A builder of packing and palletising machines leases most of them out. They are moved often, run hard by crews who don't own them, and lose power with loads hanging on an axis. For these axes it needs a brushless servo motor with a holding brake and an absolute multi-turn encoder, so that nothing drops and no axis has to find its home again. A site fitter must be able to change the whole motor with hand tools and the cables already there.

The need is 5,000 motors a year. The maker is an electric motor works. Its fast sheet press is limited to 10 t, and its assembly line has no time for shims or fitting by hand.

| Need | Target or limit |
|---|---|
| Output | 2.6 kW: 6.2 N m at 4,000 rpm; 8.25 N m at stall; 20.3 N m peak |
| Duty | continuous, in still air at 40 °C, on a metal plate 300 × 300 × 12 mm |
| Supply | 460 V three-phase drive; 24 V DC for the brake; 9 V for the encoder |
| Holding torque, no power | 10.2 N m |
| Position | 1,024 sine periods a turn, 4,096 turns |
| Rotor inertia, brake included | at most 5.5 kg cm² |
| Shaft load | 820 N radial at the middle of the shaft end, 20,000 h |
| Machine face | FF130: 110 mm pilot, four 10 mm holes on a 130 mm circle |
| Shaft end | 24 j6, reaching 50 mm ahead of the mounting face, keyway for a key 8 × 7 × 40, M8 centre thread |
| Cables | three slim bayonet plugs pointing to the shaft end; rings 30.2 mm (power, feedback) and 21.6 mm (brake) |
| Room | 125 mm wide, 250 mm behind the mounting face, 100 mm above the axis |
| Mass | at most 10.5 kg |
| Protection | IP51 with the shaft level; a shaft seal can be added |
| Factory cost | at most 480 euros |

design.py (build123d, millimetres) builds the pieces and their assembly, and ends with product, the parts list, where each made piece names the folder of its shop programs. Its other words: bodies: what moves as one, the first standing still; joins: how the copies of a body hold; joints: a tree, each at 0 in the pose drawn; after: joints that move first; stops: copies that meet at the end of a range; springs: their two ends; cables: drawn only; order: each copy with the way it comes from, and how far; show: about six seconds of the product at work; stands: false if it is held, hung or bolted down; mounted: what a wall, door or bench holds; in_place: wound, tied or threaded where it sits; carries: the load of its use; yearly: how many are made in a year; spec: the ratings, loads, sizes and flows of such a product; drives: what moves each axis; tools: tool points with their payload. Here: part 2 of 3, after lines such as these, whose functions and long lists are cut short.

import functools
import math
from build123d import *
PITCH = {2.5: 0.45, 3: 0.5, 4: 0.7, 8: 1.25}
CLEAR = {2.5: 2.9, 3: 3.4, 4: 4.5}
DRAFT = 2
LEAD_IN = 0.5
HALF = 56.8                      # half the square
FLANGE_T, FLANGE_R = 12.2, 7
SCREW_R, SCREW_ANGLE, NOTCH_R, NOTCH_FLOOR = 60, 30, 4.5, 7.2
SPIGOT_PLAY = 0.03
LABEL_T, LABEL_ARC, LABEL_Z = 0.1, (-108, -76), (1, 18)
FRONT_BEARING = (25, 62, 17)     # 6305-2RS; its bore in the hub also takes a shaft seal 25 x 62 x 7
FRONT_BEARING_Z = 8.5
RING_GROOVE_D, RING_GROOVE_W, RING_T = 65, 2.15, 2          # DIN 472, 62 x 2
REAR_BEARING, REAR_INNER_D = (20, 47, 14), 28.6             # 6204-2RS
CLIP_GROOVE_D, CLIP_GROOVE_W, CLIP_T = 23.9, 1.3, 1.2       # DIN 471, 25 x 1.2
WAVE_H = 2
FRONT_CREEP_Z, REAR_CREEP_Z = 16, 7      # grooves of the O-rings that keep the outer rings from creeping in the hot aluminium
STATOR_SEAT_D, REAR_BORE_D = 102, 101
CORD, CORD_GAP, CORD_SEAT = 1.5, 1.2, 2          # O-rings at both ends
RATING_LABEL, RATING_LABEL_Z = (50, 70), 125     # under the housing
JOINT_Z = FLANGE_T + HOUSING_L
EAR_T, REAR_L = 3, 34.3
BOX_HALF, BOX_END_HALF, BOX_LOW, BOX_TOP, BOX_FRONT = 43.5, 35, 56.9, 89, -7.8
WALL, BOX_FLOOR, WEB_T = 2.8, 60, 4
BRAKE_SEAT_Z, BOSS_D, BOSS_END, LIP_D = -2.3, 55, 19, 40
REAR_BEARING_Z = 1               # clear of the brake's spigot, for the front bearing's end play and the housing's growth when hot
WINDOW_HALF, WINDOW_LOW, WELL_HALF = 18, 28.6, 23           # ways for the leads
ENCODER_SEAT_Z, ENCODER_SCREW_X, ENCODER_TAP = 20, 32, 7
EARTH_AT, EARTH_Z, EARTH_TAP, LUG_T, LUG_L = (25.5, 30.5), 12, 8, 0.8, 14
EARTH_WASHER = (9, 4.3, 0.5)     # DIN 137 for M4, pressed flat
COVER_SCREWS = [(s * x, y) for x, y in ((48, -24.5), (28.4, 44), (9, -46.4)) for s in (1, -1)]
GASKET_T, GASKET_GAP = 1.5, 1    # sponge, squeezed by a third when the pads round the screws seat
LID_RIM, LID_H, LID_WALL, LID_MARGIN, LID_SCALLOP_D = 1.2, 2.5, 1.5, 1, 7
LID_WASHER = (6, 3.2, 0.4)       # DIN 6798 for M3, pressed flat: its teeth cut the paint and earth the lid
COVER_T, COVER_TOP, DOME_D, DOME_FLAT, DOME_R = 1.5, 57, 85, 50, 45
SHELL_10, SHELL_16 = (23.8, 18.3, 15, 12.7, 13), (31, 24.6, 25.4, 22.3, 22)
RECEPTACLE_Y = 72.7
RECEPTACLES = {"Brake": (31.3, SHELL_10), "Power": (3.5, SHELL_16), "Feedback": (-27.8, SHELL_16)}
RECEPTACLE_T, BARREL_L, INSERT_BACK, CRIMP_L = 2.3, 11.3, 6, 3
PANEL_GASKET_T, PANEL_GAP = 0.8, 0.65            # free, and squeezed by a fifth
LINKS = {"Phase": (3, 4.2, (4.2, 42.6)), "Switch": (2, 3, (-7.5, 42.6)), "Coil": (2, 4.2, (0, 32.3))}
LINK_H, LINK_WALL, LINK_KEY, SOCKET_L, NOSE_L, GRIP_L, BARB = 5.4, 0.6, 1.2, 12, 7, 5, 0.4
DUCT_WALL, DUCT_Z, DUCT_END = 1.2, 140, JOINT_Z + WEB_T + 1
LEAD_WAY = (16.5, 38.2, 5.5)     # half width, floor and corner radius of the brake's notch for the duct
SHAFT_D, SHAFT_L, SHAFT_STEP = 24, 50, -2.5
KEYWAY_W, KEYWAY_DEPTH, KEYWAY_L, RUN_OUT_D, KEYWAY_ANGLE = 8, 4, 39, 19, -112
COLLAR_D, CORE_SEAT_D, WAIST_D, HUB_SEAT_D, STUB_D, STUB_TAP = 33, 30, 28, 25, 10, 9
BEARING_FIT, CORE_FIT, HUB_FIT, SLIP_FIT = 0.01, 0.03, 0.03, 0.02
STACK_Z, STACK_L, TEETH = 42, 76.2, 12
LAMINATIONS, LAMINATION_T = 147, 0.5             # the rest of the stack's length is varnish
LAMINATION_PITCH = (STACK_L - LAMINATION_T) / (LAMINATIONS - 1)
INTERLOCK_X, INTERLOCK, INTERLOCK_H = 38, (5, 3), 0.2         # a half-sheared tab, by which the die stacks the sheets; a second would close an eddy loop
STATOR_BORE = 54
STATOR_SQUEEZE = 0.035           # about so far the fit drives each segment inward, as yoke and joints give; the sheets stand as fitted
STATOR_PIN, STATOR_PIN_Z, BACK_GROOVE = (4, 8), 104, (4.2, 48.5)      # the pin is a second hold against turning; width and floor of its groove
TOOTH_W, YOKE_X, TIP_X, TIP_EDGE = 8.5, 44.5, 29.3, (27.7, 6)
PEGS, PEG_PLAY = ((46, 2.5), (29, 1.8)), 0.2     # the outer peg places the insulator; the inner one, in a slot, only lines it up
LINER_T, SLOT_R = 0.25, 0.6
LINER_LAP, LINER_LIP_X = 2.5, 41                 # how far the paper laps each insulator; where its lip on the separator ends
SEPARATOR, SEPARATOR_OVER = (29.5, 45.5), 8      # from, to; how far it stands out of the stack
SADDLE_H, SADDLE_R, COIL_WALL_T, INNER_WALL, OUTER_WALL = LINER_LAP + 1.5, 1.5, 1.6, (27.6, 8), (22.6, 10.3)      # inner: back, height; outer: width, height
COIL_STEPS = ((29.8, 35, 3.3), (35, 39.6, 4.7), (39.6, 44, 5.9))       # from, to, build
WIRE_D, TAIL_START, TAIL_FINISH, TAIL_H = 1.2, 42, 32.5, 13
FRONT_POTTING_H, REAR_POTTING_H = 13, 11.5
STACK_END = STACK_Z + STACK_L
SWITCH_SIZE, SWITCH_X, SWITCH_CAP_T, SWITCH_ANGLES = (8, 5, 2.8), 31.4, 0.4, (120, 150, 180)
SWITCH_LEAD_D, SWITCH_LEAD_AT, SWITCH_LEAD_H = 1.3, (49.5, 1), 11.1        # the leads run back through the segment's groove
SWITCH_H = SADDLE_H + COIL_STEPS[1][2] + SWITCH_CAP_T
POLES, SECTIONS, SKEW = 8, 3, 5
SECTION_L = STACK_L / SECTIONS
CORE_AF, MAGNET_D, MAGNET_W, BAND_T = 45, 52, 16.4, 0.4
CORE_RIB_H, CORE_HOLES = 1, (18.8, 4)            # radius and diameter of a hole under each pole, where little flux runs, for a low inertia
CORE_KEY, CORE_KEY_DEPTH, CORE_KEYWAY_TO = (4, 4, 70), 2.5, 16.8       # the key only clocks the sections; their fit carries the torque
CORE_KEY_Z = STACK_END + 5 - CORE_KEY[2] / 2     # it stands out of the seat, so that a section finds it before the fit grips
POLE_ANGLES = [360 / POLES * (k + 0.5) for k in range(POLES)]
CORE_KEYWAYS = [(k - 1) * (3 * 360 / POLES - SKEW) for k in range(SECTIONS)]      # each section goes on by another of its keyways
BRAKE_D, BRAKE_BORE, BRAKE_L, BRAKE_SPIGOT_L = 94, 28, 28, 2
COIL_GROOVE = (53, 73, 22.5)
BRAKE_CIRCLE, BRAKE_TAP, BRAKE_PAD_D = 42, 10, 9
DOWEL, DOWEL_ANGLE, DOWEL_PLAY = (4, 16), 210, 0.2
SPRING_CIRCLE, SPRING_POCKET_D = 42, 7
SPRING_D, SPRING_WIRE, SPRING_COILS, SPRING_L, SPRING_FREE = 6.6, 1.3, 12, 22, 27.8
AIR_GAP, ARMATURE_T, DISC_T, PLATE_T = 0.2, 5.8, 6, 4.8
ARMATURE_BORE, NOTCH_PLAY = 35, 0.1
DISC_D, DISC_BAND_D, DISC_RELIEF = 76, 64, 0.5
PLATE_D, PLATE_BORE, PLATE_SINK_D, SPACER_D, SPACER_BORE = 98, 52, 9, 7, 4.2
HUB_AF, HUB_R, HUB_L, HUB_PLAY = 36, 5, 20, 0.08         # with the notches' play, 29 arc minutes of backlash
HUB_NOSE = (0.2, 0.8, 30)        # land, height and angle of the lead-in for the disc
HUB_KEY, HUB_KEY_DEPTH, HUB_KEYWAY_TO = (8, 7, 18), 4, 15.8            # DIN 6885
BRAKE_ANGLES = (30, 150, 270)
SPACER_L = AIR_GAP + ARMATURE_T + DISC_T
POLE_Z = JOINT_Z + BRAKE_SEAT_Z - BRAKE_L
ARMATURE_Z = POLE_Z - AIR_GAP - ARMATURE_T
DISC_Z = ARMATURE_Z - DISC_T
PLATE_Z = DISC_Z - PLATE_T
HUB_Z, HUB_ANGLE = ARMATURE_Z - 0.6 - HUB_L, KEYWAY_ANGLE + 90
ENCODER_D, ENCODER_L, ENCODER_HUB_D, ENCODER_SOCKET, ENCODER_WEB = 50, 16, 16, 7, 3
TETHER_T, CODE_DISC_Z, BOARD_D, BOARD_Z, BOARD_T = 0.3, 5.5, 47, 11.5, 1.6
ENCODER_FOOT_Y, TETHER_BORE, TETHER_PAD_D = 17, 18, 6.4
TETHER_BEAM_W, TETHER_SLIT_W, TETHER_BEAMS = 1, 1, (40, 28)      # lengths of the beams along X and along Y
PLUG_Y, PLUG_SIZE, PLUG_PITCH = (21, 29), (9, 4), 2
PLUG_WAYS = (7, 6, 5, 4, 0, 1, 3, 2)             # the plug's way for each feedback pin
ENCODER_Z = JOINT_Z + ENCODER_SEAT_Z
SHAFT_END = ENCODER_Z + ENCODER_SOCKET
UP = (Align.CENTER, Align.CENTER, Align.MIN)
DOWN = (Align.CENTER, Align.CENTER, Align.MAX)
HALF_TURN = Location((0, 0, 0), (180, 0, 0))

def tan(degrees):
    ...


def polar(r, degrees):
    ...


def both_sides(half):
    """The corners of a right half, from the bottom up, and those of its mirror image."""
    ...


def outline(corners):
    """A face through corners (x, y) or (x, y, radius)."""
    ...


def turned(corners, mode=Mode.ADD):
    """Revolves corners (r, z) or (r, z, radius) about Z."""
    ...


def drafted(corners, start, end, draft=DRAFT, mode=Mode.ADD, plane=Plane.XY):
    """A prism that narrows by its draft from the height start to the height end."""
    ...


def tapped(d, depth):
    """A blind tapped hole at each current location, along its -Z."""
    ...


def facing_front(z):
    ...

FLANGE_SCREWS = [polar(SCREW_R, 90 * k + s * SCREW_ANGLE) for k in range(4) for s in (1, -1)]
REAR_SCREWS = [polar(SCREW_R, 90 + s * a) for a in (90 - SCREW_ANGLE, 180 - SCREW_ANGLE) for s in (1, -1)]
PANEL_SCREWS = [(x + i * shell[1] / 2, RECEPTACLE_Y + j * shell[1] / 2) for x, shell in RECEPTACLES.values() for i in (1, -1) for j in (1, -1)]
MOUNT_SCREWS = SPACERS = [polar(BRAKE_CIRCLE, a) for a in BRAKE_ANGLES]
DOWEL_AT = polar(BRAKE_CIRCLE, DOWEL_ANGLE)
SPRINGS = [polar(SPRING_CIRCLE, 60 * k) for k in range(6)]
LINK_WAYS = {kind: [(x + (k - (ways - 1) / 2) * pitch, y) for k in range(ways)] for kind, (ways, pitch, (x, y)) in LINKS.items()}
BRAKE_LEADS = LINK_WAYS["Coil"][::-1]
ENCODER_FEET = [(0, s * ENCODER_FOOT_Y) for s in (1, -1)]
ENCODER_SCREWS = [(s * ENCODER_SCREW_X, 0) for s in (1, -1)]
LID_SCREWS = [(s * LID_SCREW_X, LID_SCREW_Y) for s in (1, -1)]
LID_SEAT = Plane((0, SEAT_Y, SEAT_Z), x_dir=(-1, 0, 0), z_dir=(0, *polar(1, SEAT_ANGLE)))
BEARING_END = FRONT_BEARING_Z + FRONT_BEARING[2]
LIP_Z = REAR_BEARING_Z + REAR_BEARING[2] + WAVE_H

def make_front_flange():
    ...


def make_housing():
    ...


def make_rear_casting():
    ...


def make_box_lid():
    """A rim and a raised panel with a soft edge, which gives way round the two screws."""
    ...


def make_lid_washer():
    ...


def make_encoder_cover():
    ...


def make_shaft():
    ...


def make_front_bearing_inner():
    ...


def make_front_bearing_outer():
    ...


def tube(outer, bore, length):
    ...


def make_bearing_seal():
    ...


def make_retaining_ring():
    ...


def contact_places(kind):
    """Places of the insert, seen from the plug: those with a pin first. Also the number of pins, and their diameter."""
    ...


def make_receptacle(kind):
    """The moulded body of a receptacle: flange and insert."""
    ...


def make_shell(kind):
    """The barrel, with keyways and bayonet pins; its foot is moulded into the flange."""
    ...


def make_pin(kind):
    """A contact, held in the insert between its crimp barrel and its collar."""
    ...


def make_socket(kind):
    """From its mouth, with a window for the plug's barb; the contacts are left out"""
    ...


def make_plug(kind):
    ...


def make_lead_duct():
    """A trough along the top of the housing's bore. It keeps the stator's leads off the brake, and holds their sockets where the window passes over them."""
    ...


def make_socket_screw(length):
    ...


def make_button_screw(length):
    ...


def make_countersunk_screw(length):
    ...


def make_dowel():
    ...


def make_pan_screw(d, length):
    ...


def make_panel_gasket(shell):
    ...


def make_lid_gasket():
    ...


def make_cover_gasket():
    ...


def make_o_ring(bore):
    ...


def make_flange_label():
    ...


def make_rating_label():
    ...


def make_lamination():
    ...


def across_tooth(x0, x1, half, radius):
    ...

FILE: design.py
@functools.cache
def insulator_body():
    """A saddle for the wire between two walls, and a foot on the yoke. It carries on the outline of the slot, so that the liner lies against it."""
    tooth, (tip_x, tip_y) = TOOTH_W / 2, TIP_EDGE
    inner_wall = [(INNER_WALL[0] - 1, -tip_y), (tip_x, -tip_y), (TIP_X, -tooth), (TIP_X, tooth), (tip_x, tip_y), (INNER_WALL[0] - 1, tip_y), (INNER_WALL[0], 0)]
    with BuildPart() as body:
        extrude(Plane.YZ.offset(TIP_X - 0.5) * outline(both_sides([(tooth, 0), (tooth, SADDLE_H, SADDLE_R - LINER_T)])), YOKE_X - TIP_X + 1)
        drafted(inner_wall, 0, INNER_WALL[1], 1)
        drafted(across_tooth(YOKE_X, YOKE_X + COIL_WALL_T, OUTER_WALL[0] / 2, 0.4), 0, OUTER_WALL[1], 1)
        drafted(across_tooth(YOKE_X + 0.5, PEGS[0][0] + 2, OUTER_WALL[0] / 3, 1), 0, COIL_WALL_T, 1)
    return body.part


def make_insulator():
    inner, outer = COIL_STEPS[0][0], COIL_STEPS[-1][1]
    with BuildPart() as insulator:
        add(insulator_body())
        drafted(across_tooth(inner + 1.5, outer - 1.5, TOOTH_W / 2 - SADDLE_R, 1), SADDLE_H, 0, 1, Mode.SUBTRACT)      # lets resin reach the core, and clears its interlock
        for x, d in PEGS:
            with Locations((x, 0)):
                Cylinder((d - PEG_PLAY) / 2, 2, align=DOWN)
        chamfer(insulator.edges().group_by(Axis.Z)[0], 0.3)
    return insulator.part


@functools.cache
def make_slot_liner():
    """It laps the insulators at both ends of the stack, and its lip laps the separator over the joint of two segments."""
    tooth, half = TOOTH_W / 2, 180 / TEETH

    def lip(x, sheets):
        return x, x * tan(half) - sheets * LINER_T / polar(1, half)[0]

    with BuildPart() as liner:
        extrude(Plane.XY.offset(-LINER_LAP) * outline([
            TIP_EDGE, (TIP_X, tooth), (YOKE_X, tooth, SLOT_R), lip(YOKE_X, 0.5), lip(LINER_LIP_X, 0.5), lip(LINER_LIP_X, 1.5), lip(YOKE_X - LINER_T, 1.5),
            (YOKE_X - LINER_T, tooth + LINER_T, SLOT_R - LINER_T), (TIP_X + 0.4 * LINER_T, tooth + LINER_T), (TIP_EDGE[0] + 0.7 * LINER_T, TIP_EDGE[1] + 0.7 * LINER_T)]), STACK_L + 2 * LINER_LAP)
    return liner.part


def make_phase_separator():
    """A strip down the middle of a slot, between the coils of two phases."""
    with BuildPart() as strip:
        Box(SEPARATOR[1] - SEPARATOR[0], LINER_T, STACK_L + 2 * SEPARATOR_OVER, align=(Align.MIN, Align.CENTER, Align.MIN))
    return strip.part


def make_stator_pin():
    r, length = STATOR_PIN[0] / 2, STATOR_PIN[1]
    with BuildPart() as pin:
        turned([(0, 0), (r + 0.02, 0, 0.3), (r + 0.02, length - 1), (r - 0.2, length), (0, length)])
    return pin.part


@functools.cache
def coil_envelope():
    """The layers of a tooth's coil, which deepen toward the yoke, and its two ends."""
    width, length = TOOTH_W + 2 * LINER_T, STACK_L + 2 * SADDLE_H
    with BuildPart() as envelope:
        for start, end, build in COIL_STEPS:
            with BuildSketch(Plane.YZ.offset(start)), Locations((0, STACK_L / 2)):
                RectangleRounded(width + 2 * build, length + 2 * build, SADDLE_R + build)
            extrude(amount=end - start)
        with Locations((TAIL_START, 0, STACK_L + SADDLE_H + 1), (TAIL_FINISH, 0, STACK_L + SADDLE_H + 1)):
            Cylinder(WIRE_D / 2, TAIL_H - SADDLE_H - 1, align=UP)
    return envelope.part


def make_coil():
    with BuildPart() as coil:
        add(coil_envelope())
        with BuildSketch(Plane.YZ), Locations((0, STACK_L / 2)):
            RectangleRounded(TOOTH_W + 2 * LINER_T, STACK_L + 2 * SADDLE_H, SADDLE_R)
        extrude(amount=YOKE_X, mode=Mode.SUBTRACT)
    return coil.part


@functools.cache
def make_thermal_switch():
    """From the front face of its tooth, with two double-insulated leads that come out of the rear potting."""
    (x, y), r = SWITCH_LEAD_AT, SWITCH_LEAD_D / 2
    with BuildPart() as switch:
        with Locations((SWITCH_X, 0, -SWITCH_H)):
            Box(*SWITCH_SIZE, align=(Align.MIN, Align.CENTER, Align.MAX))
        for plane in (Plane.XZ.offset(y), Plane.XZ.offset(-y)):
            with BuildLine(plane) as path:
                FilletPolyline((SWITCH_X + 1, -SWITCH_LEAD_H), (x, -SWITCH_LEAD_H), (x, STACK_L + TAIL_H), radius=3 * SWITCH_LEAD_D)
            with BuildSketch(Plane(plane.from_local_coords((x, STACK_L + TAIL_H)))):
                Circle(r)
            sweep(path=path.line)
    return switch.part


@functools.cache
def make_switch_cap():
    """Closed at the inner end, between the switch and the coil that it lies on."""
    length, width, height = SWITCH_SIZE
    with BuildPart() as cap:
        with Locations((SWITCH_X + length, 0, -SWITCH_H - height / 2)):
            Box(length + SWITCH_CAP_T, width + 2 * SWITCH_CAP_T, height + 2 * SWITCH_CAP_T, align=(Align.MAX, Align.CENTER, Align.CENTER))
            Box(length, width, height, align=(Align.MAX, Align.CENTER, Align.CENTER), mode=Mode.SUBTRACT)
    return cap.part


def make_potting(rear):
    """The resin round the coil ends, from the face of the stack."""
    from_stack = Location((0, 0, -STACK_L)) if rear else HALF_TURN
    coil, liner, separator, in_switch = coil_envelope(), make_slot_liner(), make_phase_separator(), (make_thermal_switch(), make_switch_cap())
    with BuildPart() as potting:
        add(tube(REAR_BORE_D, STATOR_BORE + 1, REAR_POTTING_H) if rear else tube(STATOR_SEAT_D, STATOR_BORE + 1, FRONT_POTTING_H))
        with PolarLocations(0, TEETH):
            for part in (insulator_body(), from_stack * coil, Location((0, 0, -STACK_L)) * liner, HALF_TURN * liner):
                add(part, mode=Mode.SUBTRACT)
        with PolarLocations(SEPARATOR[0], TEETH, 180 / TEETH), Locations((0, 0, -STACK_L - SEPARATOR_OVER)):
            add(separator, mode=Mode.SUBTRACT)
        with Locations(*(from_stack * Location((0, 0, 0), (0, 0, a)) for a in SWITCH_ANGLES)):
            for part in in_switch:
                add(part, mode=Mode.SUBTRACT)
    return potting.part


def core_corners():
    """Eight flats for the magnets, with a rib between each two; one rib lies on +X."""
    flat, half = CORE_AF / 2, MAGNET_W / 2 + 0.15
    top = half + CORE_RIB_H * tan(180 / POLES + DRAFT)
    facet = [(flat + CORE_RIB_H, -top), (flat, -half), (flat, half), (flat + CORE_RIB_H, top)]
    return [tuple(Vector(corner).rotate(Axis.Z, a))[:2] for a in POLE_ANGLES for corner in facet]


def keyed_bore_sketch(d, key_w, to, angles=(0,)):
    with BuildSketch(mode=Mode.PRIVATE) as sketch:
        Circle(d / 2)
        with Locations(*(Location((0, 0, 0), (0, 0, a)) for a in angles)):
            RectangleRounded(to, key_w + SLIP_FIT, 0.3, align=(Align.MIN, Align.CENTER))
    return sketch.sketch


def core_bore_sketch(stock=0):
    return keyed_bore_sketch(CORE_SEAT_D - 2 * stock, CORE_KEY[0], CORE_KEYWAY_TO, CORE_KEYWAYS)


def make_rotor_core():
    bore = CORE_SEAT_D / 2
    with BuildPart() as core:
        extrude(outline(core_corners()), SECTION_L)
        extrude(core_bore_sketch(), SECTION_L, mode=Mode.SUBTRACT)
        turned([(0, 0), (bore + 0.8, 0), (0, bore + 0.8)], Mode.SUBTRACT)
        with PolarLocations(CORE_HOLES[0], POLES, POLE_ANGLES[0]):
            Hole(CORE_HOLES[1] / 2, SECTION_L)
    return core.part


def make_magnet():
    with BuildPart() as magnet:
        with BuildSketch():
            Circle(MAGNET_D / 2)
            with Locations((CORE_AF / 2, 0)):
                Rectangle(MAGNET_D, MAGNET_W, align=(Align.MIN, Align.CENTER), mode=Mode.INTERSECT)
        extrude(amount=SECTION_L - 0.2)
    return magnet.part


def make_rotor_band():
    return tube(MAGNET_D + 2 * BAND_T, MAGNET_D, STACK_L)


def lead_way():
    """The notch by which the brake slides along the lead duct."""
    half, floor, radius = LEAD_WAY
    return outline(both_sides([(half, floor, radius), (half, HALF)]))


def make_brake_body():
    """The magnet body, from its pole face; the spigot centres it in the rear bearing's bore."""
    rim, bore, spigot, (inner, outer, deep) = BRAKE_D / 2, BRAKE_BORE / 2, (REAR_BEARING[1] - SPIGOT_PLAY) / 2, COIL_GROOVE
    end = BRAKE_L + BRAKE_SPIGOT_L
    with BuildPart() as body:
        turned([(bore, LEAD_IN), (bore + LEAD_IN, 0), (inner / 2, 0), (inner / 2, deep), (outer / 2, deep), (outer / 2, 0), (rim - LEAD_IN, 0), (rim, LEAD_IN),
                (rim, BRAKE_L - LEAD_IN), (rim - LEAD_IN, BRAKE_L), (spigot, BRAKE_L), (spigot, end - LEAD_IN), (spigot - LEAD_IN, end), (bore, end)])
        with Locations(facing_front(0)):
            with Locations(*SPRINGS):
                Hole(SPRING_POCKET_D / 2, SPRING_L - AIR_GAP)
            with Locations(*SPACERS):
                tapped(4, BRAKE_TAP)
        with Locations(Plane.XY.offset(BRAKE_L)):
            with Locations(*MOUNT_SCREWS):
                tapped(4, BRAKE_TAP)
            with Locations(*BRAKE_LEADS):
                Hole(1.25, BRAKE_L - deep)
            with Locations(DOWEL_AT):
                CounterBoreHole((DOWEL[0] - 0.2) / 2, DOWEL[0] / 2, DOWEL[1] / 2, DOWEL[1] / 2 + 1)
        extrude(lead_way(), BRAKE_L, mode=Mode.SUBTRACT)
    return body.part


def make_brake_coil():
    """1200 turns of 0.375 mm wire, 37 ohm, taped, lying on the floor of the groove."""
    return tube(COIL_GROOVE[1] - 0.2, COIL_GROOVE[0] + 0.2, COIL_GROOVE[2] - 1)


def make_brake_spring():
    return tube(SPRING_D, SPRING_D - 2 * SPRING_WIRE, SPRING_L)


def make_brake_spacer():
    return tube(SPACER_D, SPACER_BORE, SPACER_L)


def armature_sketch(stock=0):
    """Three notches bear on the spacers and carry the torque; stock is what stands on them for milling."""
    with BuildSketch(mode=Mode.PRIVATE) as sketch:
        Circle(BRAKE_D / 2)
        Circle(ARMATURE_BORE / 2, mode=Mode.SUBTRACT)
        add(lead_way(), mode=Mode.SUBTRACT)
        with PolarLocations(BRAKE_CIRCLE + SPACER_D / 2 - LEAD_IN, len(SPACERS), BRAKE_ANGLES[0]):
            SlotCenterToCenter(SPACER_D, SPACER_D + NOTCH_PLAY - 2 * stock, mode=Mode.SUBTRACT)
    return sketch.sketch


def make_armature():
    with BuildPart() as armature:
        extrude(armature_sketch(), ARMATURE_T)
    return armature.part


def brake_plate_sketch():
    with BuildSketch(mode=Mode.PRIVATE) as sketch:
        Circle(PLATE_D / 2)
        Circle(PLATE_BORE / 2, mode=Mode.SUBTRACT)
        add(lead_way(), mode=Mode.SUBTRACT)
    return sketch.sketch


def make_brake_plate():
    with BuildPart() as plate:
        extrude(brake_plate_sketch(), PLATE_T)
        with Locations(facing_front(0)), Locations(*SPACERS):
            CounterSinkHole(CLEAR[4] / 2, PLATE_SINK_D / 2, PLATE_T, 90)
    return plate.part


def hub_corners(play=0):
    """A square with round corners, one of them on +X."""
    return [(*polar((HUB_AF + play) / math.sqrt(2), 90 * k), HUB_R + play / 2) for k in range(4)]


def friction_disc(stock):
    """A web on the hub and a band that rubs on both sides; stock is what stands on the band and in the hole for machining."""
    band, rim = DISC_BAND_D / 2, DISC_D / 2
    side = [(0, DISC_RELIEF), (band - DISC_RELIEF, DISC_RELIEF), (band + stock, -stock), (rim - 0.3 - stock, -stock), (rim, 0.3)]
    with BuildPart() as disc:
        turned([*side, *((r, DISC_T - z) for r, z in reversed(side))])
        extrude(outline(hub_corners(HUB_PLAY - 2 * stock)), DISC_T, mode=Mode.SUBTRACT)
        webs = disc.faces().filter_by(Plane.XY).sort_by(Axis.Z)[1:3]
        chamfer([edge for face in webs for edge in face.inner_wires()[0].edges()], LEAD_IN + stock)
    return disc.part


def make_friction_disc():
    return friction_disc(0)


def hub_bore_sketch(stock=0):
    return keyed_bore_sketch(HUB_SEAT_D - 2 * stock, HUB_KEY[0], HUB_KEYWAY_TO)


def hub_blank(stock):
    """The hub as it is sintered, with a nose that finds the disc's hole; stock is what stands in the bore."""
    land, height, angle = HUB_NOSE
    with BuildPart() as hub:
        extrude(outline(hub_corners()), HUB_L - height)
        drafted(hub_corners(-2 * land), HUB_L - height, HUB_L, angle)
        extrude(hub_bore_sketch(stock), HUB_L, mode=Mode.SUBTRACT)
    return hub.part


def make_brake_hub():
    mouth = HUB_SEAT_D / 2 + LEAD_IN
    with BuildPart() as hub:
        add(hub_blank(0))
        turned([(0, 0), (mouth, 0), (0, mouth)], Mode.SUBTRACT)
    return hub.part


def make_key(width, height, length):
    with BuildPart() as key:
        with BuildSketch(Plane.YZ):
            SlotOverall(length, width, rotation=90)
        extrude(amount=height)
    return key.part


def make_hub_circlip():
    with BuildPart() as ring:
        with BuildSketch():
            with Locations((0.6, 0)):
                Circle(CLIP_GROOVE_D / 2 + 2.4)
            with Locations((-CLIP_GROOVE_D / 2 - 1.8, 0)):
                RectangleRounded(5, 10, 1.5)
            Circle(CLIP_GROOVE_D / 2, mode=Mode.SUBTRACT)
            Rectangle(CLIP_GROOVE_D, 1.5, align=(Align.MAX, Align.CENTER), mode=Mode.SUBTRACT)
            with Locations(*((-CLIP_GROOVE_D / 2 - 2, y) for y in (2.8, -2.8))):
                Circle(1, mode=Mode.SUBTRACT)
        extrude(amount=CLIP_T)
    return ring.part


def make_rear_bearing_inner():
    bore, width = REAR_BEARING[0] / 2, REAR_BEARING[2]
    with BuildPart() as ring:
        turned([(bore, 0, 1), (REAR_INNER_D / 2, 0), (REAR_INNER_D / 2, width), (bore, width, 1)])
    return ring.part


def make_rear_bearing_outer():
    inner, rim, width = REAR_INNER_D / 2 + 0.05, REAR_BEARING[1] / 2, REAR_BEARING[2]
    with BuildPart() as ring:
        turned([(inner, 0), (rim, 0, 0.6), (rim, width, 0.6), (inner, width)])
    return ring.part


def make_wave_spring():
    """Three waves, drawn 0.2 higher than the gap that they press in."""
    strip, rise = 0.5, (WAVE_H + 0.2 - 0.5) / 2
    with BuildPart() as spring:
        for half in (0, 180):
            rims = [Edge.make_spline([Vector(*polar(r, half + a), rise - 0.1 + polar(rise, 3 * (half + a))[0]) for a in range(0, 181, 10)]) for r in (LIP_D / 2 + 0.3, REAR_BEARING[1] / 2 - 0.3)]
            add(Solid.extrude(Face.make_surface_from_curves(*rims), (0, 0, strip)))
    return spring.part


def spring_plate_sketch():
    """A plate with a slender beam slit free along each edge. Two carry the encoder and give along Y, two are screwed to the casting and give along X:
    about 100 N/mm across the shaft at most, and 2000 N m a radian in turning."""
    half_x, half_y = ENCODER_SCREW_X + TETHER_BEAM_W / 2, ENCODER_FOOT_Y + TETHER_BEAM_W / 2
    beams = ((ENCODER_FEET, TETHER_BEAMS[0], 0, CLEAR[2.5]), (ENCODER_SCREWS, TETHER_BEAMS[1], 90, CLEAR[3]))
    with BuildSketch(mode=Mode.PRIVATE) as sketch:
        RectangleRounded(2 * half_x, 2 * half_y, 1)
        Circle(TETHER_BORE / 2, mode=Mode.SUBTRACT)
        for places, length, angle, hole in beams:
            for place in places:
                with Locations(Vector(place) - Vector(place).normalized() * (TETHER_BEAM_W + TETHER_SLIT_W) / 2):
                    SlotOverall(length, TETHER_SLIT_W, rotation=angle, mode=Mode.SUBTRACT)
            with Locations(*places):
                Circle(TETHER_PAD_D / 2 + TETHER_SLIT_W, mode=Mode.SUBTRACT)
                Rectangle(length / 2, TETHER_BEAM_W, rotation=angle)
                Circle(TETHER_PAD_D / 2)
                Circle(hole / 2, mode=Mode.SUBTRACT)
    return sketch.sketch


def make_encoder_spring_plate():
    with BuildPart() as plate:
        extrude(spring_plate_sketch(), TETHER_T)
    return plate.part


def make_encoder_body():
    rim, bore, board = ENCODER_D / 2, ENCODER_HUB_D / 2 + 0.05, BOARD_D / 2
    with BuildPart() as body:
        turned([(bore, 1.5), (rim, 1.5, 0.5), (rim, ENCODER_L, 0.5), (board, ENCODER_L), (board, BOARD_Z), (board - 1.5, BOARD_Z), (board - 1.5, CODE_DISC_Z - 0.8), (bore, CODE_DISC_Z - 0.8)])
        with Locations(facing_front(TETHER_T)), Locations(*ENCODER_FEET):
            Cylinder(3, 2, align=DOWN)
            Hole(2.5 / 2, CODE_DISC_Z)
        with Locations((0, rim, BOARD_Z - PLUG_SIZE[1] - 0.2)):
            Box(PLUG_SIZE[0] + 3, 10, ENCODER_L, align=UP, mode=Mode.SUBTRACT)
    return body.part


def make_encoder_shaft():
    hub, seat = ENCODER_HUB_D / 2, ENCODER_SOCKET + ENCODER_WEB
    with BuildPart() as shaft:
        turned([(STUB_D / 2 + LEAD_IN, 0), (hub, 0), (hub, ENCODER_L - 1), (4, ENCODER_L - 1), (4, seat), (CLEAR[4] / 2, seat), (CLEAR[4] / 2, ENCODER_SOCKET), (STUB_D / 2, ENCODER_SOCKET), (STUB_D / 2, LEAD_IN)])
    return shaft.part


def make_code_disc():
    return tube(BOARD_D - 9, ENCODER_HUB_D, 1)


def make_encoder_board():
    """The board with its chips, and the keyed socket on its underside."""
    with BuildPart() as board:
        add(tube(BOARD_D, ENCODER_HUB_D + 2, BOARD_T))
        with Locations((0, 0, BOARD_T)), PolarLocations(BOARD_D / 3, 3, 30):
            Box(7, 9, 1.4, align=UP)
        with Locations((0, PLUG_Y[0], 0)):
            Box(PLUG_SIZE[0] + 2, 6, PLUG_SIZE[1], align=(Align.CENTER, Align.MAX, Align.MAX))
    return board.part


def make_encoder_plug():
    with BuildPart() as plug:
        Box(PLUG_SIZE[0], PLUG_Y[1] - PLUG_Y[0], PLUG_SIZE[1], align=(Align.CENTER, Align.MIN, Align.MAX))
    return plug.part


def make_earth_lug():
    with BuildPart() as lug:
        with BuildSketch():
            Circle(4)
            Rectangle(LUG_L - 5, 3.6, align=(Align.MIN, Align.CENTER))
            Circle(4.3 / 2, mode=Mode.SUBTRACT)
        extrude(amount=LUG_T)
        with Locations(Plane((LUG_L, 0, 1.8), z_dir=(1, 0, 0))):
            Cylinder(1.9, 7, align=DOWN)
    return lug.part


def make_earth_washer():
    return tube(*EARTH_WASHER)


AXIS_Z = HALF + LABEL_T
MOTOR = Plane((0, 0, AXIS_Z), x_dir=(-1, 0, 0), z_dir=(0, 1, 0)).location


def at(z, xy=(0, 0), turn=0, flip=False):
    """A place in the motor's frame, turned about the axis; flip points the piece's Z to the front."""
    return MOTOR * Location((0, 0, z), (0, 0, turn)) * Location(xy) * Location((0, 0, 0), (0, 180 * flip, 0))


def spot(x, y, z):
    """A point of the motor's frame in that of the product."""
    return [round(v, 2) for v in (-x, z, AXIS_Z + y)]


def way(x, y, z):
    return [round(v, 3) for v in (-x, z, y)]


PANEL_Z = JOINT_Z + BOX_FRONT - PANEL_GAP
COVER_Z = JOINT_Z + REAR_L + GASKET_GAP
ON_LID_SEAT = at(JOINT_Z) * LID_SEAT.location
ON_PANEL = {kind: at(PANEL_Z, (x, RECEPTACLE_Y), flip=True) for kind, (x, _) in RECEPTACLES.items()}
PINS = {kind: contact_places(kind)[0][:contact_places(kind)[1]] for kind in RECEPTACLES}
CRIMPS = {kind: [(RECEPTACLES[kind][0] - x, RECEPTACLE_Y + y) for x, y in PINS[kind]] for kind in RECEPTACLES}
TOOTH_ANGLES = [360 / TEETH * k for k in range(TEETH)]
CORES = [(STACK_Z + SECTION_L * k, HUB_ANGLE - keyway) for k, keyway in enumerate(CORE_KEYWAYS)]
MAGNETS = [(z + 0.1, turn + a) for z, turn in CORES for a in POLE_ANGLES]
LUG_WAY = (Vector(CRIMPS["Power"][3]) - Vector(EARTH_AT)).normalized()
MOUTH_Z = {"Phase": DUCT_END, "Switch": DUCT_END, "Coil": JOINT_Z + BRAKE_SEAT_Z + SOCKET_L}
ON_MOUTH = {kind: at(z, LINKS[kind][2]) for kind, z in MOUTH_Z.items()}

if __name__ == "__main__":
    lamination, insulator, liner, coil = make_lamination(), make_insulator(), make_slot_liner(), make_coil()
    core, magnet, spring, spacer, seal = make_rotor_core(), make_magnet(), make_brake_spring(), make_brake_spacer(), make_bearing_seal()
    pins, large_gasket = {kind: make_pin(kind) for kind in RECEPTACLES}, make_panel_gasket(SHELL_16)
    flange_screw, rear_screw, plate_screw = make_socket_screw(14), make_socket_screw(12), make_countersunk_screw(25)
    panel_screw, lid_screw, cover_screw = make_pan_screw(2.5, 8), make_pan_screw(3, 8), make_button_screw(10)
    tether_screw, foot_screw, separator = make_pan_screw(3, 6), make_pan_screw(2.5, 4), make_phase_separator()
    switch, switch_cap, lid_washer = make_thermal_switch(), make_switch_cap(), make_lid_washer()
    assembly = Compound(children=[
        at(0) * make_front_flange(),  # Front flange-1
        at(FLANGE_T) * make_housing(),  # Housing-1
        at(JOINT_Z) * make_rear_casting(),  # Rear casting-1
        ON_LID_SEAT * make_lid_gasket(),  # Lid gasket-1

        ON_LID_SEAT * Location((0, 0, GASKET_GAP)) * make_box_lid(),  # Box lid-1
        at(JOINT_Z + REAR_L) * make_cover_gasket(),  # Cover gasket-1
        at(COVER_Z) * make_encoder_cover(),  # Encoder cover-1
        at(FLANGE_T + CORD_SEAT / 2) * make_o_ring(STATOR_SEAT_D),  # Front O-ring-1
        at(JOINT_Z - CORD_SEAT / 2) * make_o_ring(REAR_BORE_D),  # Rear O-ring-1
        at(0) * make_flange_label(),  # Flange label-1
        at(RATING_LABEL_Z, (0, -HALF)) * make_rating_label(),  # Rating label-1
        *[at(STACK_Z + LAMINATION_PITCH * k, (-STATOR_SQUEEZE, 0), a) * lamination for a in TOOTH_ANGLES for k in range(LAMINATIONS)],  # Stator lamination
        *[place * insulator for a in TOOTH_ANGLES for place in (at(STACK_Z, turn=a) * HALF_TURN, at(STACK_END, turn=a))],  # Tooth insulator
        *[place * liner for a in TOOTH_ANGLES for place in (at(STACK_Z, turn=a), at(STACK_END, turn=a) * HALF_TURN)],  # Slot liner
        *[at(STACK_Z, turn=a) * coil for a in TOOTH_ANGLES],  # Stator coil
        *[at(STACK_Z - SEPARATOR_OVER, (SEPARATOR[0], 0), a + 180 / TEETH) * separator for a in TOOTH_ANGLES],  # Phase separator
        at(STATOR_PIN_Z, (0, -HALF)) * Location((0, 0, 0), (-90, 0, 0)) * make_stator_pin(),  # Stator pin-1
        *[at(STACK_Z, turn=a) * switch for a in SWITCH_ANGLES],  # Thermal switch
        *[at(STACK_Z, turn=a) * switch_cap for a in SWITCH_ANGLES],  # Switch cap
        at(STACK_Z) * HALF_TURN * make_potting(False),  # Front potting-1
        at(STACK_END) * make_potting(True),  # Rear potting-1
        at(0) * make_lead_duct(),  # Lead duct-1
        ON_MOUTH["Phase"] * make_socket("Phase"),  # Phase socket-1
        ON_MOUTH["Switch"] * make_socket("Switch"),  # Switch socket-1
        ON_MOUTH["Coil"] * make_socket("Coil"),  # Coil socket-1
        ON_MOUTH["Phase"] * make_plug("Phase"),  # Phase plug-1
        ON_MOUTH["Switch"] * make_plug("Switch"),  # Switch plug-1
        ON_MOUTH["Coil"] * make_plug("Coil"),  # Coil plug-1
        at(0, turn=KEYWAY_ANGLE) * make_shaft(),  # Shaft-1
        at(CORE_KEY_Z, (CORE_SEAT_D / 2 - CORE_KEY_DEPTH, 0), HUB_ANGLE) * make_key(*CORE_KEY),  # Core key-1
        *[at(z, turn=a) * core for z, a in CORES],  # Rotor core
        *[at(z, turn=a) * magnet for z, a in MAGNETS],  # Rotor magnet
        at(STACK_Z) * make_rotor_band(),  # Rotor band-1
        at(FRONT_BEARING_Z) * make_front_bearing_inner(),  # Front bearing inner ring-1
        at(FRONT_BEARING_Z) * make_front_bearing_outer(),  # Front bearing outer ring-1
        *[at(z) * seal for z in (FRONT_BEARING_Z + 0.5, BEARING_END - 1.5)],  # Front bearing seal
        at(FRONT_BEARING_Z - RING_T) * make_retaining_ring(),  # Retaining ring-1
        at(FRONT_CREEP_Z + RING_GROOVE_W / 2) * make_o_ring(FRONT_BEARING[1]),  # Front bearing O-ring-1
        at(JOINT_Z + REAR_CREEP_Z + CORD_SEAT / 2) * make_o_ring(REAR_BEARING[1]),  # Rear bearing O-ring-1
        at(JOINT_Z + REAR_BEARING_Z) * make_rear_bearing_inner(),  # Rear bearing inner ring-1
        at(JOINT_Z + REAR_BEARING_Z) * make_rear_bearing_outer(),  # Rear bearing outer ring-1
        at(JOINT_Z + LIP_Z - WAVE_H) * make_wave_spring(),  # Wave spring-1
        at(POLE_Z) * make_brake_body(),  # Brake magnet body-1
        at(POLE_Z + 1) * make_brake_coil(),  # Brake coil-1
        at(JOINT_Z + BRAKE_SEAT_Z - DOWEL[1] / 2, DOWEL_AT) * make_dowel(),  # Brake dowel-1
        *[at(POLE_Z - AIR_GAP, xy) * spring for xy in SPRINGS],  # Brake spring
        *[at(DISC_Z, xy) * spacer for xy in SPACERS],  # Brake spacer
        at(ARMATURE_Z) * make_armature(),  # Brake armature-1
        at(DISC_Z, turn=HUB_ANGLE) * make_friction_disc(),  # Friction disc-1
        at(PLATE_Z) * make_brake_plate(),  # Brake plate-1
        at(HUB_Z, turn=HUB_ANGLE) * make_brake_hub(),  # Brake hub-1
        at(HUB_Z + HUB_L / 2, (HUB_SEAT_D / 2 - HUB_KEY_DEPTH, 0), HUB_ANGLE) * make_key(*HUB_KEY),  # Hub key-1
        at(HUB_Z + HUB_L, turn=KEYWAY_ANGLE) * make_hub_circlip(),  # Hub circlip-1
        at(ENCODER_Z) * make_encoder_spring_plate(),  # Encoder spring plate-1
        *[at(ENCODER_Z, xy, flip=True) * foot_screw for xy in ENCODER_FEET],  # Encoder foot screw
        at(ENCODER_Z) * make_encoder_body(),  # Encoder body-1
        at(ENCODER_Z) * make_encoder_shaft(),  # Encoder shaft-1
        at(ENCODER_Z + CODE_DISC_Z) * make_code_disc(),  # Encoder disc-1
        at(ENCODER_Z + BOARD_Z) * make_encoder_board(),  # Encoder board-1
        at(ENCODER_Z + BOARD_Z, (0, PLUG_Y[0])) * make_encoder_plug(),  # Encoder plug-1
        at(JOINT_Z + EARTH_Z, EARTH_AT) * Plane((0, 0, 0), x_dir=LUG_WAY, z_dir=(0, 0, 1)).location * make_earth_lug(),  # Earth lug-1
        ON_PANEL["Brake"] * Location((0, 0, -PANEL_GAP)) * make_panel_gasket(SHELL_10),  # Small receptacle gasket-1
        *[ON_PANEL[kind] * Location((0, 0, -PANEL_GAP)) * large_gasket for kind in ("Power", "Feedback")],  # Large receptacle gasket
        ON_PANEL["Brake"] * make_receptacle("Brake"),  # Brake receptacle-1
        ON_PANEL["Power"] * make_receptacle("Power"),  # Power receptacle-1
        ON_PANEL["Feedback"] * make_receptacle("Feedback"),  # Feedback receptacle-1
        ON_PANEL["Brake"] * Location((0, 0, RECEPTACLE_T)) * make_shell("Brake"),  # Brake shell-1
        ON_PANEL["Power"] * Location((0, 0, RECEPTACLE_T)) * make_shell("Power"),  # Power shell-1
        ON_PANEL["Feedback"] * Location((0, 0, RECEPTACLE_T)) * make_shell("Feedback"),  # Feedback shell-1
        *[ON_PANEL["Brake"] * Location(xy) * pins["Brake"] for xy in PINS["Brake"]],  # Brake pin
        *[ON_PANEL["Power"] * Location(xy) * pins["Power"] for xy in PINS["Power"]],  # Power pin
        *[ON_PANEL["Feedback"] * Location(xy) * pins["Feedback"] for xy in PINS["Feedback"]],  # Feedback pin
        *[at(NOTCH_FLOOR, xy, flip=True) * flange_screw for xy in FLANGE_SCREWS],  # Flange screw
        *[at(JOINT_Z + EAR_T, xy) * rear_screw for xy in REAR_SCREWS],  # Rear screw
        *[at(JOINT_Z + WEB_T, xy) * rear_screw for xy in MOUNT_SCREWS],  # Brake mounting screw
        *[at(PLATE_Z, xy, flip=True) * plate_screw for xy in SPACERS],  # Brake plate screw
        at(SHAFT_END + ENCODER_WEB) * make_socket_screw(10),  # Encoder centre screw-1
        *[at(ENCODER_Z + TETHER_T, xy) * tether_screw for xy in ENCODER_SCREWS],  # Spring plate screw
        at(JOINT_Z + EARTH_Z + LUG_T, EARTH_AT) * make_earth_washer(),  # Earth washer-1
        at(JOINT_Z + EARTH_Z + LUG_T + EARTH_WASHER[2], EARTH_AT) * make_button_screw(8),  # Earth screw-1
        *[at(PANEL_Z - RECEPTACLE_T, xy, flip=True) * panel_screw for xy in PANEL_SCREWS],  # Receptacle screw
        *[ON_LID_SEAT * Location((*xy, GASKET_GAP + LID_RIM)) * lid_washer for xy in LID_SCREWS],  # Lid washer
        *[ON_LID_SEAT * Location((*xy, GASKET_GAP + LID_RIM + LID_WASHER[2])) * lid_screw for xy in LID_SCREWS],  # Lid screw
        *[at(COVER_Z + COVER_T, xy) * cover_screw for xy in COVER_SCREWS],  # Cover screw
    ])


def lead(d, colour, corners):
    """A wire along straight runs between corners of the motor's frame, bent at three and a half diameters."""
    corners = [Vector(c) for c in corners]
    runs = [(b - a).normalized() for a, b in zip(corners, corners[1:])]
    stops = [(corners[0], runs[0])]
    for corner, before, after in zip(corners[1:], runs, runs[1:]):
        reach = 3.5 * d * tan(before.get_angle(after) / 2)
        stops += [(corner - before * reach, before), (corner + after * reach, after)]
    stops.append((corners[-1], runs[-1]))
    return {"d": d, "finish": f"{colour} plastic", "through": [["frame", spot(*point), way(*run)] for point, run in stops]}


def jumper(colour, start, end):
    """A sleeved link from one coil's end (radius, angle) to another's, in a flat spiral on the potting."""
    steps = round(abs(end[1] - start[1]) / 15)
    return lead(JUMPER_D, colour, [(*polar(start[0] + (end[0] - start[0]) * k / steps, start[1] + (end[1] - start[1]) * k / steps), LINK_Z) for k in range(steps + 1)])


def from_pin(kind, k, z):
    return [(*CRIMPS[kind][k], PANEL_Z + INSERT_BACK + CRIMP_L), (*CRIMPS[kind][k], JOINT_Z + z)]


def to_plug(kind, k, z):
    return [(*LINK_WAYS[kind][k], JOINT_Z + z), (*LINK_WAYS[kind][k], MOUTH_Z[kind] + GRIP_L)]


def to_socket(kind, k):
    return *LINK_WAYS[kind][k], MOUTH_Z[kind] - SOCKET_L


def phase_leads(k, colour, way, tooth, bends):
    """From a power pin to the plug, and from the phase's first coil along the duct to the socket."""
    on_potting = [(*xy, LINK_Z + 0.4) for xy in (polar(TAIL_START, tooth), *bends)]
    z = 17.8 + 2.4 * (k % 2)
    return [lead(PHASE_D, colour, [*from_pin("Power", k, z), *to_plug("Phase", way, z)]), lead(PHASE_D, colour, [*on_potting, to_socket("Phase", way)])]


def brake_leads(k, colour):
    z = 22 + 2 * k
    return [lead(BRAKE_WIRE_D, colour, [*from_pin("Brake", k, 6), (WELL_HALF - 6, BOX_FLOOR + 8 - 3 * k, JOINT_Z + z), *to_plug("Coil", 1 - k, z)]),
            lead(BRAKE_WIRE_D, colour, [(*BRAKE_LEADS[k], POLE_Z + COIL_GROOVE[2]), to_socket("Coil", 1 - k)])]


def switch_end(k, side, z):
    """The end of a switch's lead; side 1 lies away from the duct."""
    return *tuple(Vector(SWITCH_LEAD_AT[0], side * SWITCH_LEAD_AT[1]).rotate(Axis.Z, SWITCH_ANGLES[k]))[:2], z


def switch_leads():
    """The three switches in series, from the feedback pins by their plug and socket."""
    (far, near), r, over = LINK_WAYS["Switch"][::-1], SWITCH_LEAD_AT[0], TAIL_Z + SWITCH_LEAD_D / 2
    back = [(*polar(r, a), over) for a in range(SWITCH_ANGLES[-1] - 12, SWITCH_ANGLES[0] - 1, -12)]
    runs = [[switch_end(0, -1, LINK_Z), (*far, LINK_Z), to_socket("Switch", 1)],
            *([switch_end(k, 1, LINK_Z), (*polar(r, a + 15), LINK_Z), switch_end(k + 1, -1, LINK_Z)] for k, a in enumerate(SWITCH_ANGLES[:-1])),
            [switch_end(-1, 1, over), *back, (*near, over + 0.5), to_socket("Switch", 0)],
            *([*from_pin("Feedback", 8 + k, 5), (5 - WELL_HALF + 3 * k, BOX_FLOOR + 4, JOINT_Z + 13 - k), *to_plug("Switch", k, 16)] for k in range(2))]
    return [lead(SWITCH_LEAD_D, "white", corners) for corners in runs]


def encoder_lead(k, colour):
    across, deep = (PLUG_WAYS[k] % 4 - 1.5) * PLUG_PITCH, (PLUG_WAYS[k] // 4 - 0.5) * PLUG_PITCH
    z = ENCODER_Z + BOARD_Z - PLUG_SIZE[1] / 2 + deep
    return lead(SIGNAL_D, colour, [*from_pin("Feedback", k, 5), (6 - WELL_HALF + across, BOX_FLOOR + 8, JOINT_Z + 18 + deep), (across, PLUG_Y[1] + 7, z), (across, PLUG_Y[1], z)])


def copies(piece, count=1, first=1):
    return [f"{piece}-{k}" for k in range(first, first + count)]


def put(names, direction, travel):
    return {"put": [names] if isinstance(names, str) else names, "from": direction, "travel": travel}


def stack(tooth):
    return copies("Stator lamination", LAMINATIONS, tooth * LAMINATIONS + 1)


def packs(tooth):
    """The die interlocks the sheets, and counts them off in packs of a third of the stack."""
    sheets = LAMINATIONS // SECTIONS
    return [{"group": f"pack {tooth + 1}.{n + 1}", "steps": [{"put": [first]}, *(put(name, REAR, 2 * INTERLOCK_H) for name in others)]}
            for n, (first, *others) in enumerate(stack(tooth)[k:k + sheets] for k in range(0, LAMINATIONS, sheets))]


def segment(k):
    """One tooth: its packs are pressed together; it is insulated and wound, and takes the separator of its slot."""
    return {"group": f"segment {k + 1}", "steps": [
        {"put": [f"@pack {k + 1}.1"]}, *(put(f"@pack {k + 1}.{n + 1}", REAR, 2 * INTERLOCK_H) for n in range(1, SECTIONS)),
        put(f"Tooth insulator-{2 * k + 1}", FRONT, 10), put(f"Tooth insulator-{2 * k + 2}", REAR, 10),
        *(put(f"Slot liner-{2 * k + n}", way(*polar(1, TOOTH_ANGLES[k] + side), 0), 15) for n, side in ((1, 90), (2, -90))),
        {"put": [f"Stator coil-{k + 1}"], "in_place": "wound"},
        put(f"Phase separator-{k + 1}", beside((k + 1) % TEETH), 10)]}


def beside(k):
    """The way from which a segment meets the one before it, square to their joint."""
    return way(*polar(1, TOOTH_ANGLES[k] + 90 - 180 / TEETH), 0)


def half_ring(name, first):
    return {"group": name, "steps": [{"put": [f"@segment {first + 1}"]}, *(put(f"@segment {k + 1}", beside(k), 5) for k in range(first + 1, first + TEETH // 2))]}


def thermal_switch(k):
    return [f"Thermal switch-{k + 1}", f"Switch cap-{k + 1}"]


def receptacle(kind):
    return [f"{kind} receptacle-1", f"{kind} shell-1", *copies(f"{kind} pin", len(PINS[kind]))]


def made(folder, material, finish, **more):
    return {"folder": folder, "material": material, "finish": finish, **more}


def bought(name, material, finish, **more):
    return {"bought": name, "material": material, "finish": finish, **more}


def threads(d, depth, plane, places):
    return [{"male": False, "d": d, "pitch": PITCH[d], "from": plane.from_local_coords(xy), "to": plane.from_local_coords((*xy, -depth))} for xy in places]


FRONT, REAR = way(0, 0, -1), way(0, 0, 1)
OFF_LID, ON_KEYS = way(*LID_SEAT.z_dir), way(*polar(1, HUB_ANGLE), 0)
BLACK = "#2b2b2a paint"
TAIL_Z, LINK_Z = STACK_END + TAIL_H, STACK_END + REAR_POTTING_H + 0.8
PHASE_D, JUMPER_D, BRAKE_WIRE_D, SIGNAL_D = 2.2, 1.4, 1.3, 0.9
# Colour, way of the plug, first tooth, and corners of the lead on the potting
PHASES = (("brown", 2, 30, [polar(46.5, 48), polar(47, 66), (LINK_WAYS["Phase"][2][0], 45)]), ("black", 1, 60, [LINK_WAYS["Phase"][1]]), ("blue", 0, 90, []))
ENCODER = "absolute multi-turn encoder, 1024 sine periods, 4096 turns, 9 V 0.1 A, hollow shaft 10 mm, with plug"
BEARING_6305 = "deep-groove ball bearing 6305-2RS, 25 x 62 x 17"
RECEPTACLE_NAMES = {"Brake": "shielded bayonet receptacle TNM 10-4 with two crimp pins, 250 V 13 A", "Power": "shielded bayonet receptacle TNM 16-4 with four crimp pins, 500 V 30 A",
                    "Feedback": "shielded bayonet receptacle TNM 16-19 with ten crimp pins, 250 V 5 A"}
LINK_RATINGS = {"Phase": "600 V 13 A", "Switch": "600 V 5 A", "Coil": "600 V 9 A"}
SWITCH = "bimetal thermal switch 150 C, normally closed, 2.5 A, with aramid cap and double-insulated leads: reinforced insulation for 500 V, tested at 4 kV"
FRONT_BEARING_PARTS = ["Front bearing inner ring-1", "Front bearing outer ring-1", *copies("Front bearing seal", 2)]
ENCODER_PARTS = ["Encoder body-1", "Encoder shaft-1", "Encoder disc-1", "Encoder board-1", "Encoder plug-1"]

product = {
    "name": "Brushless servo motor with brake, 2.6 kW, 130 mm bolt circle",
    "yearly": 5000,
    "pieces": {
        # Painted black all over but for its machined faces
        "Front flange": made("front_flange", "aluminium A380", "aluminium", inside=BLACK),
        "Housing": made("housing", "aluminium 6063-T6", BLACK),
        "Rear casting": made("rear_casting", "aluminium A380", BLACK),
        "Box lid": made("box_lid", "aluminium A380", BLACK),
        # The paint is masked off its pads, which earth it on the casting's milled face
        "Encoder cover": made("encoder_cover", "aluminium A380", BLACK),
        "Lid gasket": made("lid_gasket", "foam", "black rubber"),
        "Cover gasket": made("cover_gasket", "foam", "black rubber"),
        "Shaft": made("shaft", "steel C45", "steel"),
        # Fully annealed silicon steel to EN 10106, varnished on both faces
        "Stator lamination": made("stator_lamination", "electrical steel M400-50A", "steel"),
        "Tooth insulator": made("tooth_insulator", "PPS-GF40", "#d8cfb4 plastic"),
        "Lead duct": made("lead_duct", "PPS-GF40", "#d8cfb4 plastic"),
        "Rotor core": made("rotor_core", "sintered steel", "steel"),
        "Brake magnet body": made("brake_body", "mild steel S235", "zinc steel"),
        "Brake armature": made("brake_armature", "mild steel S235", "steel"),
        "Brake plate": made("brake_plate", "mild steel S235", "steel"),
        "Brake spacer": made("brake_spacer", "free-cutting steel 11SMnPb30", "steel"),
        "Brake spring": made("brake_spring", "spring steel", "steel"),
        "Brake hub": made("brake_hub", "sintered steel", "steel"),
        "Friction disc": made("friction_disc", "bakelite", "#5a4632 plastic"),
        "Encoder spring plate": made("spring_plate", "stainless spring steel 301", "steel"),
        "Slot liner": bought("creased aramid slot paper 0.25 mm", "card", "#efe6c8 plastic"),
        "Phase separator": bought("aramid paper strip 16 x 0.25", "card", "#efe6c8 plastic"),
        "Stator pin": bought("grooved pin ISO 8740 4 x 8", "free-cutting steel 11SMnPb30", "steel"),
        "Stator coil": bought("enamelled copper wire 1.18 mm, class H, 40 turns", "copper", "copper", grams=78),
        "Brake coil": bought("enamelled copper wire 0.375 mm, 1200 turns: brake coil 24 V 15 W", "copper", "copper", grams=235),
        "Thermal switch": bought(SWITCH, "PPS-GF40", "white plastic", grams=1),
        "Switch cap": bought(SWITCH, "card", "#efe6c8 plastic"),
        **{f"{kind} {part}": bought(f"keyed {ways}-way connector {part} with crimp contacts, pitch {pitch}, {LINK_RATINGS[kind]}, 150 C", "PBT-GF30 V0", "white plastic")
           for kind, (ways, pitch, _) in LINKS.items() for part in ("socket", "plug")},
        "Front potting": bought("epoxy potting resin, class H", "resin", "clear", grams=60),
        "Rear potting": bought("epoxy potting resin, class H, for the lead end", "resin", "clear", grams=60),
        "Rotor magnet": bought("NdFeB magnet N38SH, loaf 16.4 x 3.5 x 25.2", "NdFeB", "nickel", grams=9.5),
        "Rotor band": bought("glass-fibre banding tape with resin", "glass fibre", "#3c4a32 plastic", grams=9),
        "Front bearing inner ring": bought(BEARING_6305, "bearing steel 100Cr6", "steel", grams=66),
        "Front bearing outer ring": bought(BEARING_6305, "bearing steel 100Cr6", "blackened steel", grams=160),
        "Front bearing seal": bought(BEARING_6305, "rubber NBR", "black rubber", grams=2),
        "Rear bearing inner ring": {"bought": "BEARING 6204"},
        "Rear bearing outer ring": {"bought": "BEARING 6204"},
        "Retaining ring": bought("internal circlip DIN 472 62 x 2", "spring steel", "steel", flexible=True),
        "Hub circlip": bought("external circlip DIN 471 25 x 1.2", "spring steel", "blackened steel", flexible=True),
        "Wave spring": bought("wave spring washer for bearing 6204, 46.4 x 40.6, free height 3.4, 150 N at 2", "spring steel", "blackened steel", flexible=True),
        "Hub key": bought("parallel key DIN 6885 A 8 x 7 x 18", "steel C45", "steel"),
        "Core key": bought("parallel key with round ends 4 x 4 x 70", "steel C45", "steel"),
        "Brake dowel": {"bought": f"ISO2338 {DOWEL[0]}x{DOWEL[1]}"},
        "Encoder body": bought(ENCODER, "aluminium", "aluminium", grams=45, threads=threads(2.5, CODE_DISC_Z - 0.8 - TETHER_T, facing_front(TETHER_T), ENCODER_FEET)),
        "Encoder shaft": bought(ENCODER, "stainless steel 303", "steel", grams=15),
        "Encoder disc": bought(ENCODER, "glass", "clear", grams=2),
        "Encoder board": bought(ENCODER, "FR4", "green plastic", grams=8),
        "Encoder plug": bought(ENCODER, "PA6", "white plastic", grams=1),
        **{f"{kind} {part}": bought(name, material, finish) for kind, name in RECEPTACLE_NAMES.items()
           for part, material, finish in (("receptacle", "PBT-GF30 V0", "black plastic"), ("shell", "brass", "nickel"), ("pin", "brass", "gold"))},
        "Small receptacle gasket": bought("flange gasket for shell 10, 0.8 thick", "rubber NBR", "black rubber"),
        "Large receptacle gasket": bought("flange gasket for shell 16, 0.8 thick", "rubber NBR", "black rubber"),
        "Front O-ring": {"bought": f"ORING {STATOR_SEAT_D}x{CORD}", "material": "rubber NBR"},
        "Rear O-ring": {"bought": f"ORING {REAR_BORE_D}x{CORD}", "material": "rubber NBR"},
        "Front bearing O-ring": {"bought": f"ORING {FRONT_BEARING[1]}x{CORD}", "material": "rubber FKM"},
        "Rear bearing O-ring": {"bought": f"ORING {REAR_BEARING[1]}x{CORD}", "material": "rubber FKM"},
        "Lid washer": bought("serrated lock washer DIN 6798 A 3.2", "spring steel", "blackened steel"),
        "Earth lug": bought("crimp ring terminal M4, 1.5 mm2", "copper", "tin"),
        "Flange label": bought("self-adhesive polyester label 26 x 17", "PET", "white plastic"),
        "Rating label": bought("self-adhesive polyester label 50 x 70", "PET", "white plastic"),
        **{name: {"bought": size, "finish": "blackened steel"} for name, size in {
            "Flange screw": "ISO4762 M4x14", "Rear screw": "ISO4762 M4x12", "Brake mounting screw": "ISO4762 M4x12", "Brake plate screw": "ISO10642 M4x25",
            "Encoder centre screw": "ISO4762 M4x10", "Encoder foot screw": "ISO7045 M2.5x4", "Spring plate screw": "ISO7045 M3x6", "Receptacle screw": "ISO7045 M2.5x8", "Lid screw": "ISO7045 M3x8",
            "Cover screw": "ISO7380 M4x10"}.items()},
        "Earth screw": {"bought": "ISO7380 M4x8", "finish": "zinc steel"},
        "Earth washer": {"bought": "DIN137 M4", "finish": "zinc steel"},
    },
    "bodies": {
        "frame": ["Housing-1"],
        "rotor": ["Shaft-1", "Core key-1", *copies("Rotor core", SECTIONS), *copies("Rotor magnet", SECTIONS * POLES), "Rotor band-1", "Front bearing inner ring-1", "Rear bearing inner ring-1",
                  "Brake hub-1", "Hub key-1", "Hub circlip-1", "Friction disc-1", "Encoder shaft-1", "Encoder disc-1", "Encoder centre screw-1"],
        "armature": ["Brake armature-1"],
    },
    "joins": [
        # The sheets' bonding varnish sets when the potting is cured
        *([a, b, "glue"] for k in range(TEETH) for a, b in zip(stack(k), stack(k)[1:])),
        [stack(0)[LAMINATIONS // 2], "Housing-1", "press"],
        ["Stator pin-1", "Housing-1", "press"],
        *([name, potting, "glue"] for name in copies("Phase separator", TEETH) for potting in ("Front potting-1", "Rear potting-1")),
        *([stack(k)[end], potting, "glue"] for k in range(TEETH) for end, potting in ((0, "Front potting-1"), (-1, "Rear potting-1"))),
        *([f"Stator coil-{k // 2 + 1}", f"Tooth insulator-{k + 1}", "linked"] for k in range(2 * TEETH)),
        *([f"Stator coil-{k + 1}", potting, "glue"] for k in range(TEETH) for potting in ("Front potting-1", "Rear potting-1")),
        ["Front potting-1", "Housing-1", "glue"], ["Rear potting-1", "Housing-1", "glue"],
        *([name, "Front potting-1", "glue"] for k in range(len(SWITCH_ANGLES)) for name in thermal_switch(k)),
        *([name, "Lead duct-1", "glue"] for name in ("Housing-1", "Phase socket-1", "Switch socket-1")), ["Coil socket-1", "Brake magnet body-1", "glue"],
        *([f"{kind} plug-1", f"{kind} socket-1", "snap"] for kind in LINKS), ["Brake dowel-1", "Brake magnet body-1", "press"],
        *([name, "Shaft-1", "press"] for name in (*copies("Rotor core", SECTIONS), "Brake hub-1", "Front bearing inner ring-1", "Rear bearing inner ring-1")),
        *([f"Rotor magnet-{k + 1}", other, "glue"] for k in range(SECTIONS * POLES) for other in (f"Rotor core-{k // POLES + 1}", "Rotor band-1")),
        # Thread locker on the screws that turn with the shaft or take the brake's blows
        *([name, "Brake magnet body-1", "glue"] for name in (*copies("Brake plate screw", len(SPACERS)), *copies("Brake mounting screw", len(MOUNT_SCREWS)))),
        ["Encoder centre screw-1", "Shaft-1", "glue"],
        ["Brake coil-1", "Brake magnet body-1", "glue"], ["Flange label-1", "Front flange-1", "glue"], ["Rating label-1", "Housing-1", "glue"],
    ],
    "joints": [
        # At 120 C on 21.6 V the coil pulls 1190 N across the new gap of 0.2 and 610 N across a worn one of 0.4, against 565 N of the springs.
        {"name": "brake", "type": "slide", "on": "frame", "moves": "armature", "at": spot(0, 0, ARMATURE_Z), "axis": REAR, "range": [0, AIR_GAP]},
        {"name": "shaft", "type": "hinge", "on": "frame", "moves": "rotor", "at": spot(0, 0, FRONT_BEARING_Z), "axis": FRONT, "after": {"brake": AIR_GAP}},
    ],
    "stops": [{"joint": "brake", "at": 0, "between": ["Brake armature-1", "Friction disc-1"]},
              {"joint": "brake", "at": AIR_GAP, "between": ["Brake armature-1", "Brake magnet body-1"]}],
    "springs": [{"copy": f"Brake spring-{k + 1}", "from": ["frame", spot(*xy, POLE_Z - AIR_GAP + SPRING_L)], "to": ["armature", spot(*xy, POLE_Z - AIR_GAP)]} for k, xy in enumerate(SPRINGS)],
    "drives": [
        {"joint": "shaft", "by": ["Stator coil-1", "Rotor magnet-1"], "rated": 8.25, "peak": 20.3, "speed": 4000 * 6, "brake": True},
    ],
    "tools": [{"on": "Shaft-1", "at": spot(0, 0, -SHAFT_L / 2), "payload_kg": 84}],

    # Motor: 460 V three-phase from the drive, 11 A at stall and 31 A peak. Power pins A, B, C feed teeth 2, 3 and 4 by 1.5 mm2 leads and the phase plug;
    #   jumpers put every third tooth in series, and the three last ends meet in the star point. Pin D goes to the earth lug.
    #   A, B, C are U, V, W: in that sequence the shaft turns clockwise, seen from the drive end (IEC 60034-8).
    # Earth: the three shells, and the cables' screens with them, reach the casting by their eyes and screws; the lid by its serrated washers.
    # Brake: 24 V 0.64 A from the drive's brake output, by brake pins A and C and the coil plug. Without it the springs hold the shaft.
    # Encoder: 9 V 0.1 A from the drive by feedback pins N and P; sine, cosine and data pairs on pins A to F, all to its plug.
    # Thermal switches: three in series on feedback pins R and S, by the switch plug, to the drive's input. The stop button and the torque cut-off are in the drive's cabinet.
    "cables": [
        *(wire for k, phase in enumerate(PHASES) for wire in phase_leads(k, *phase)),
        *(jumper(colour, (TAIL_FINISH, tooth - 90 * k), (TAIL_START, tooth - 90 * (k + 1))) for colour, _, tooth, _ in PHASES for k in range(3)),
        *(jumper("white", (TAIL_FINISH, a), (TAIL_FINISH, a + 30)) for a in SWITCH_ANGLES[:-1]),
        lead(PHASE_D, "green", [*from_pin("Power", 3, EARTH_Z + 1.8), Vector(*EARTH_AT, JOINT_Z + EARTH_Z + 1.8) + LUG_WAY * LUG_L]),
        *brake_leads(0, "red"), *brake_leads(1, "blue"), *switch_leads(),
        *(encoder_lead(k, colour) for k, colour in enumerate(("white", "brown", "pink", "black", "grey", "green", "red", "blue"))),
    ],
    "order": [
        {"put": ["Housing-1"]},
        *(group for k in range(TEETH) for group in (*packs(k), segment(k))),
        half_ring("upper half", 0), half_ring("lower half", TEETH // 2),
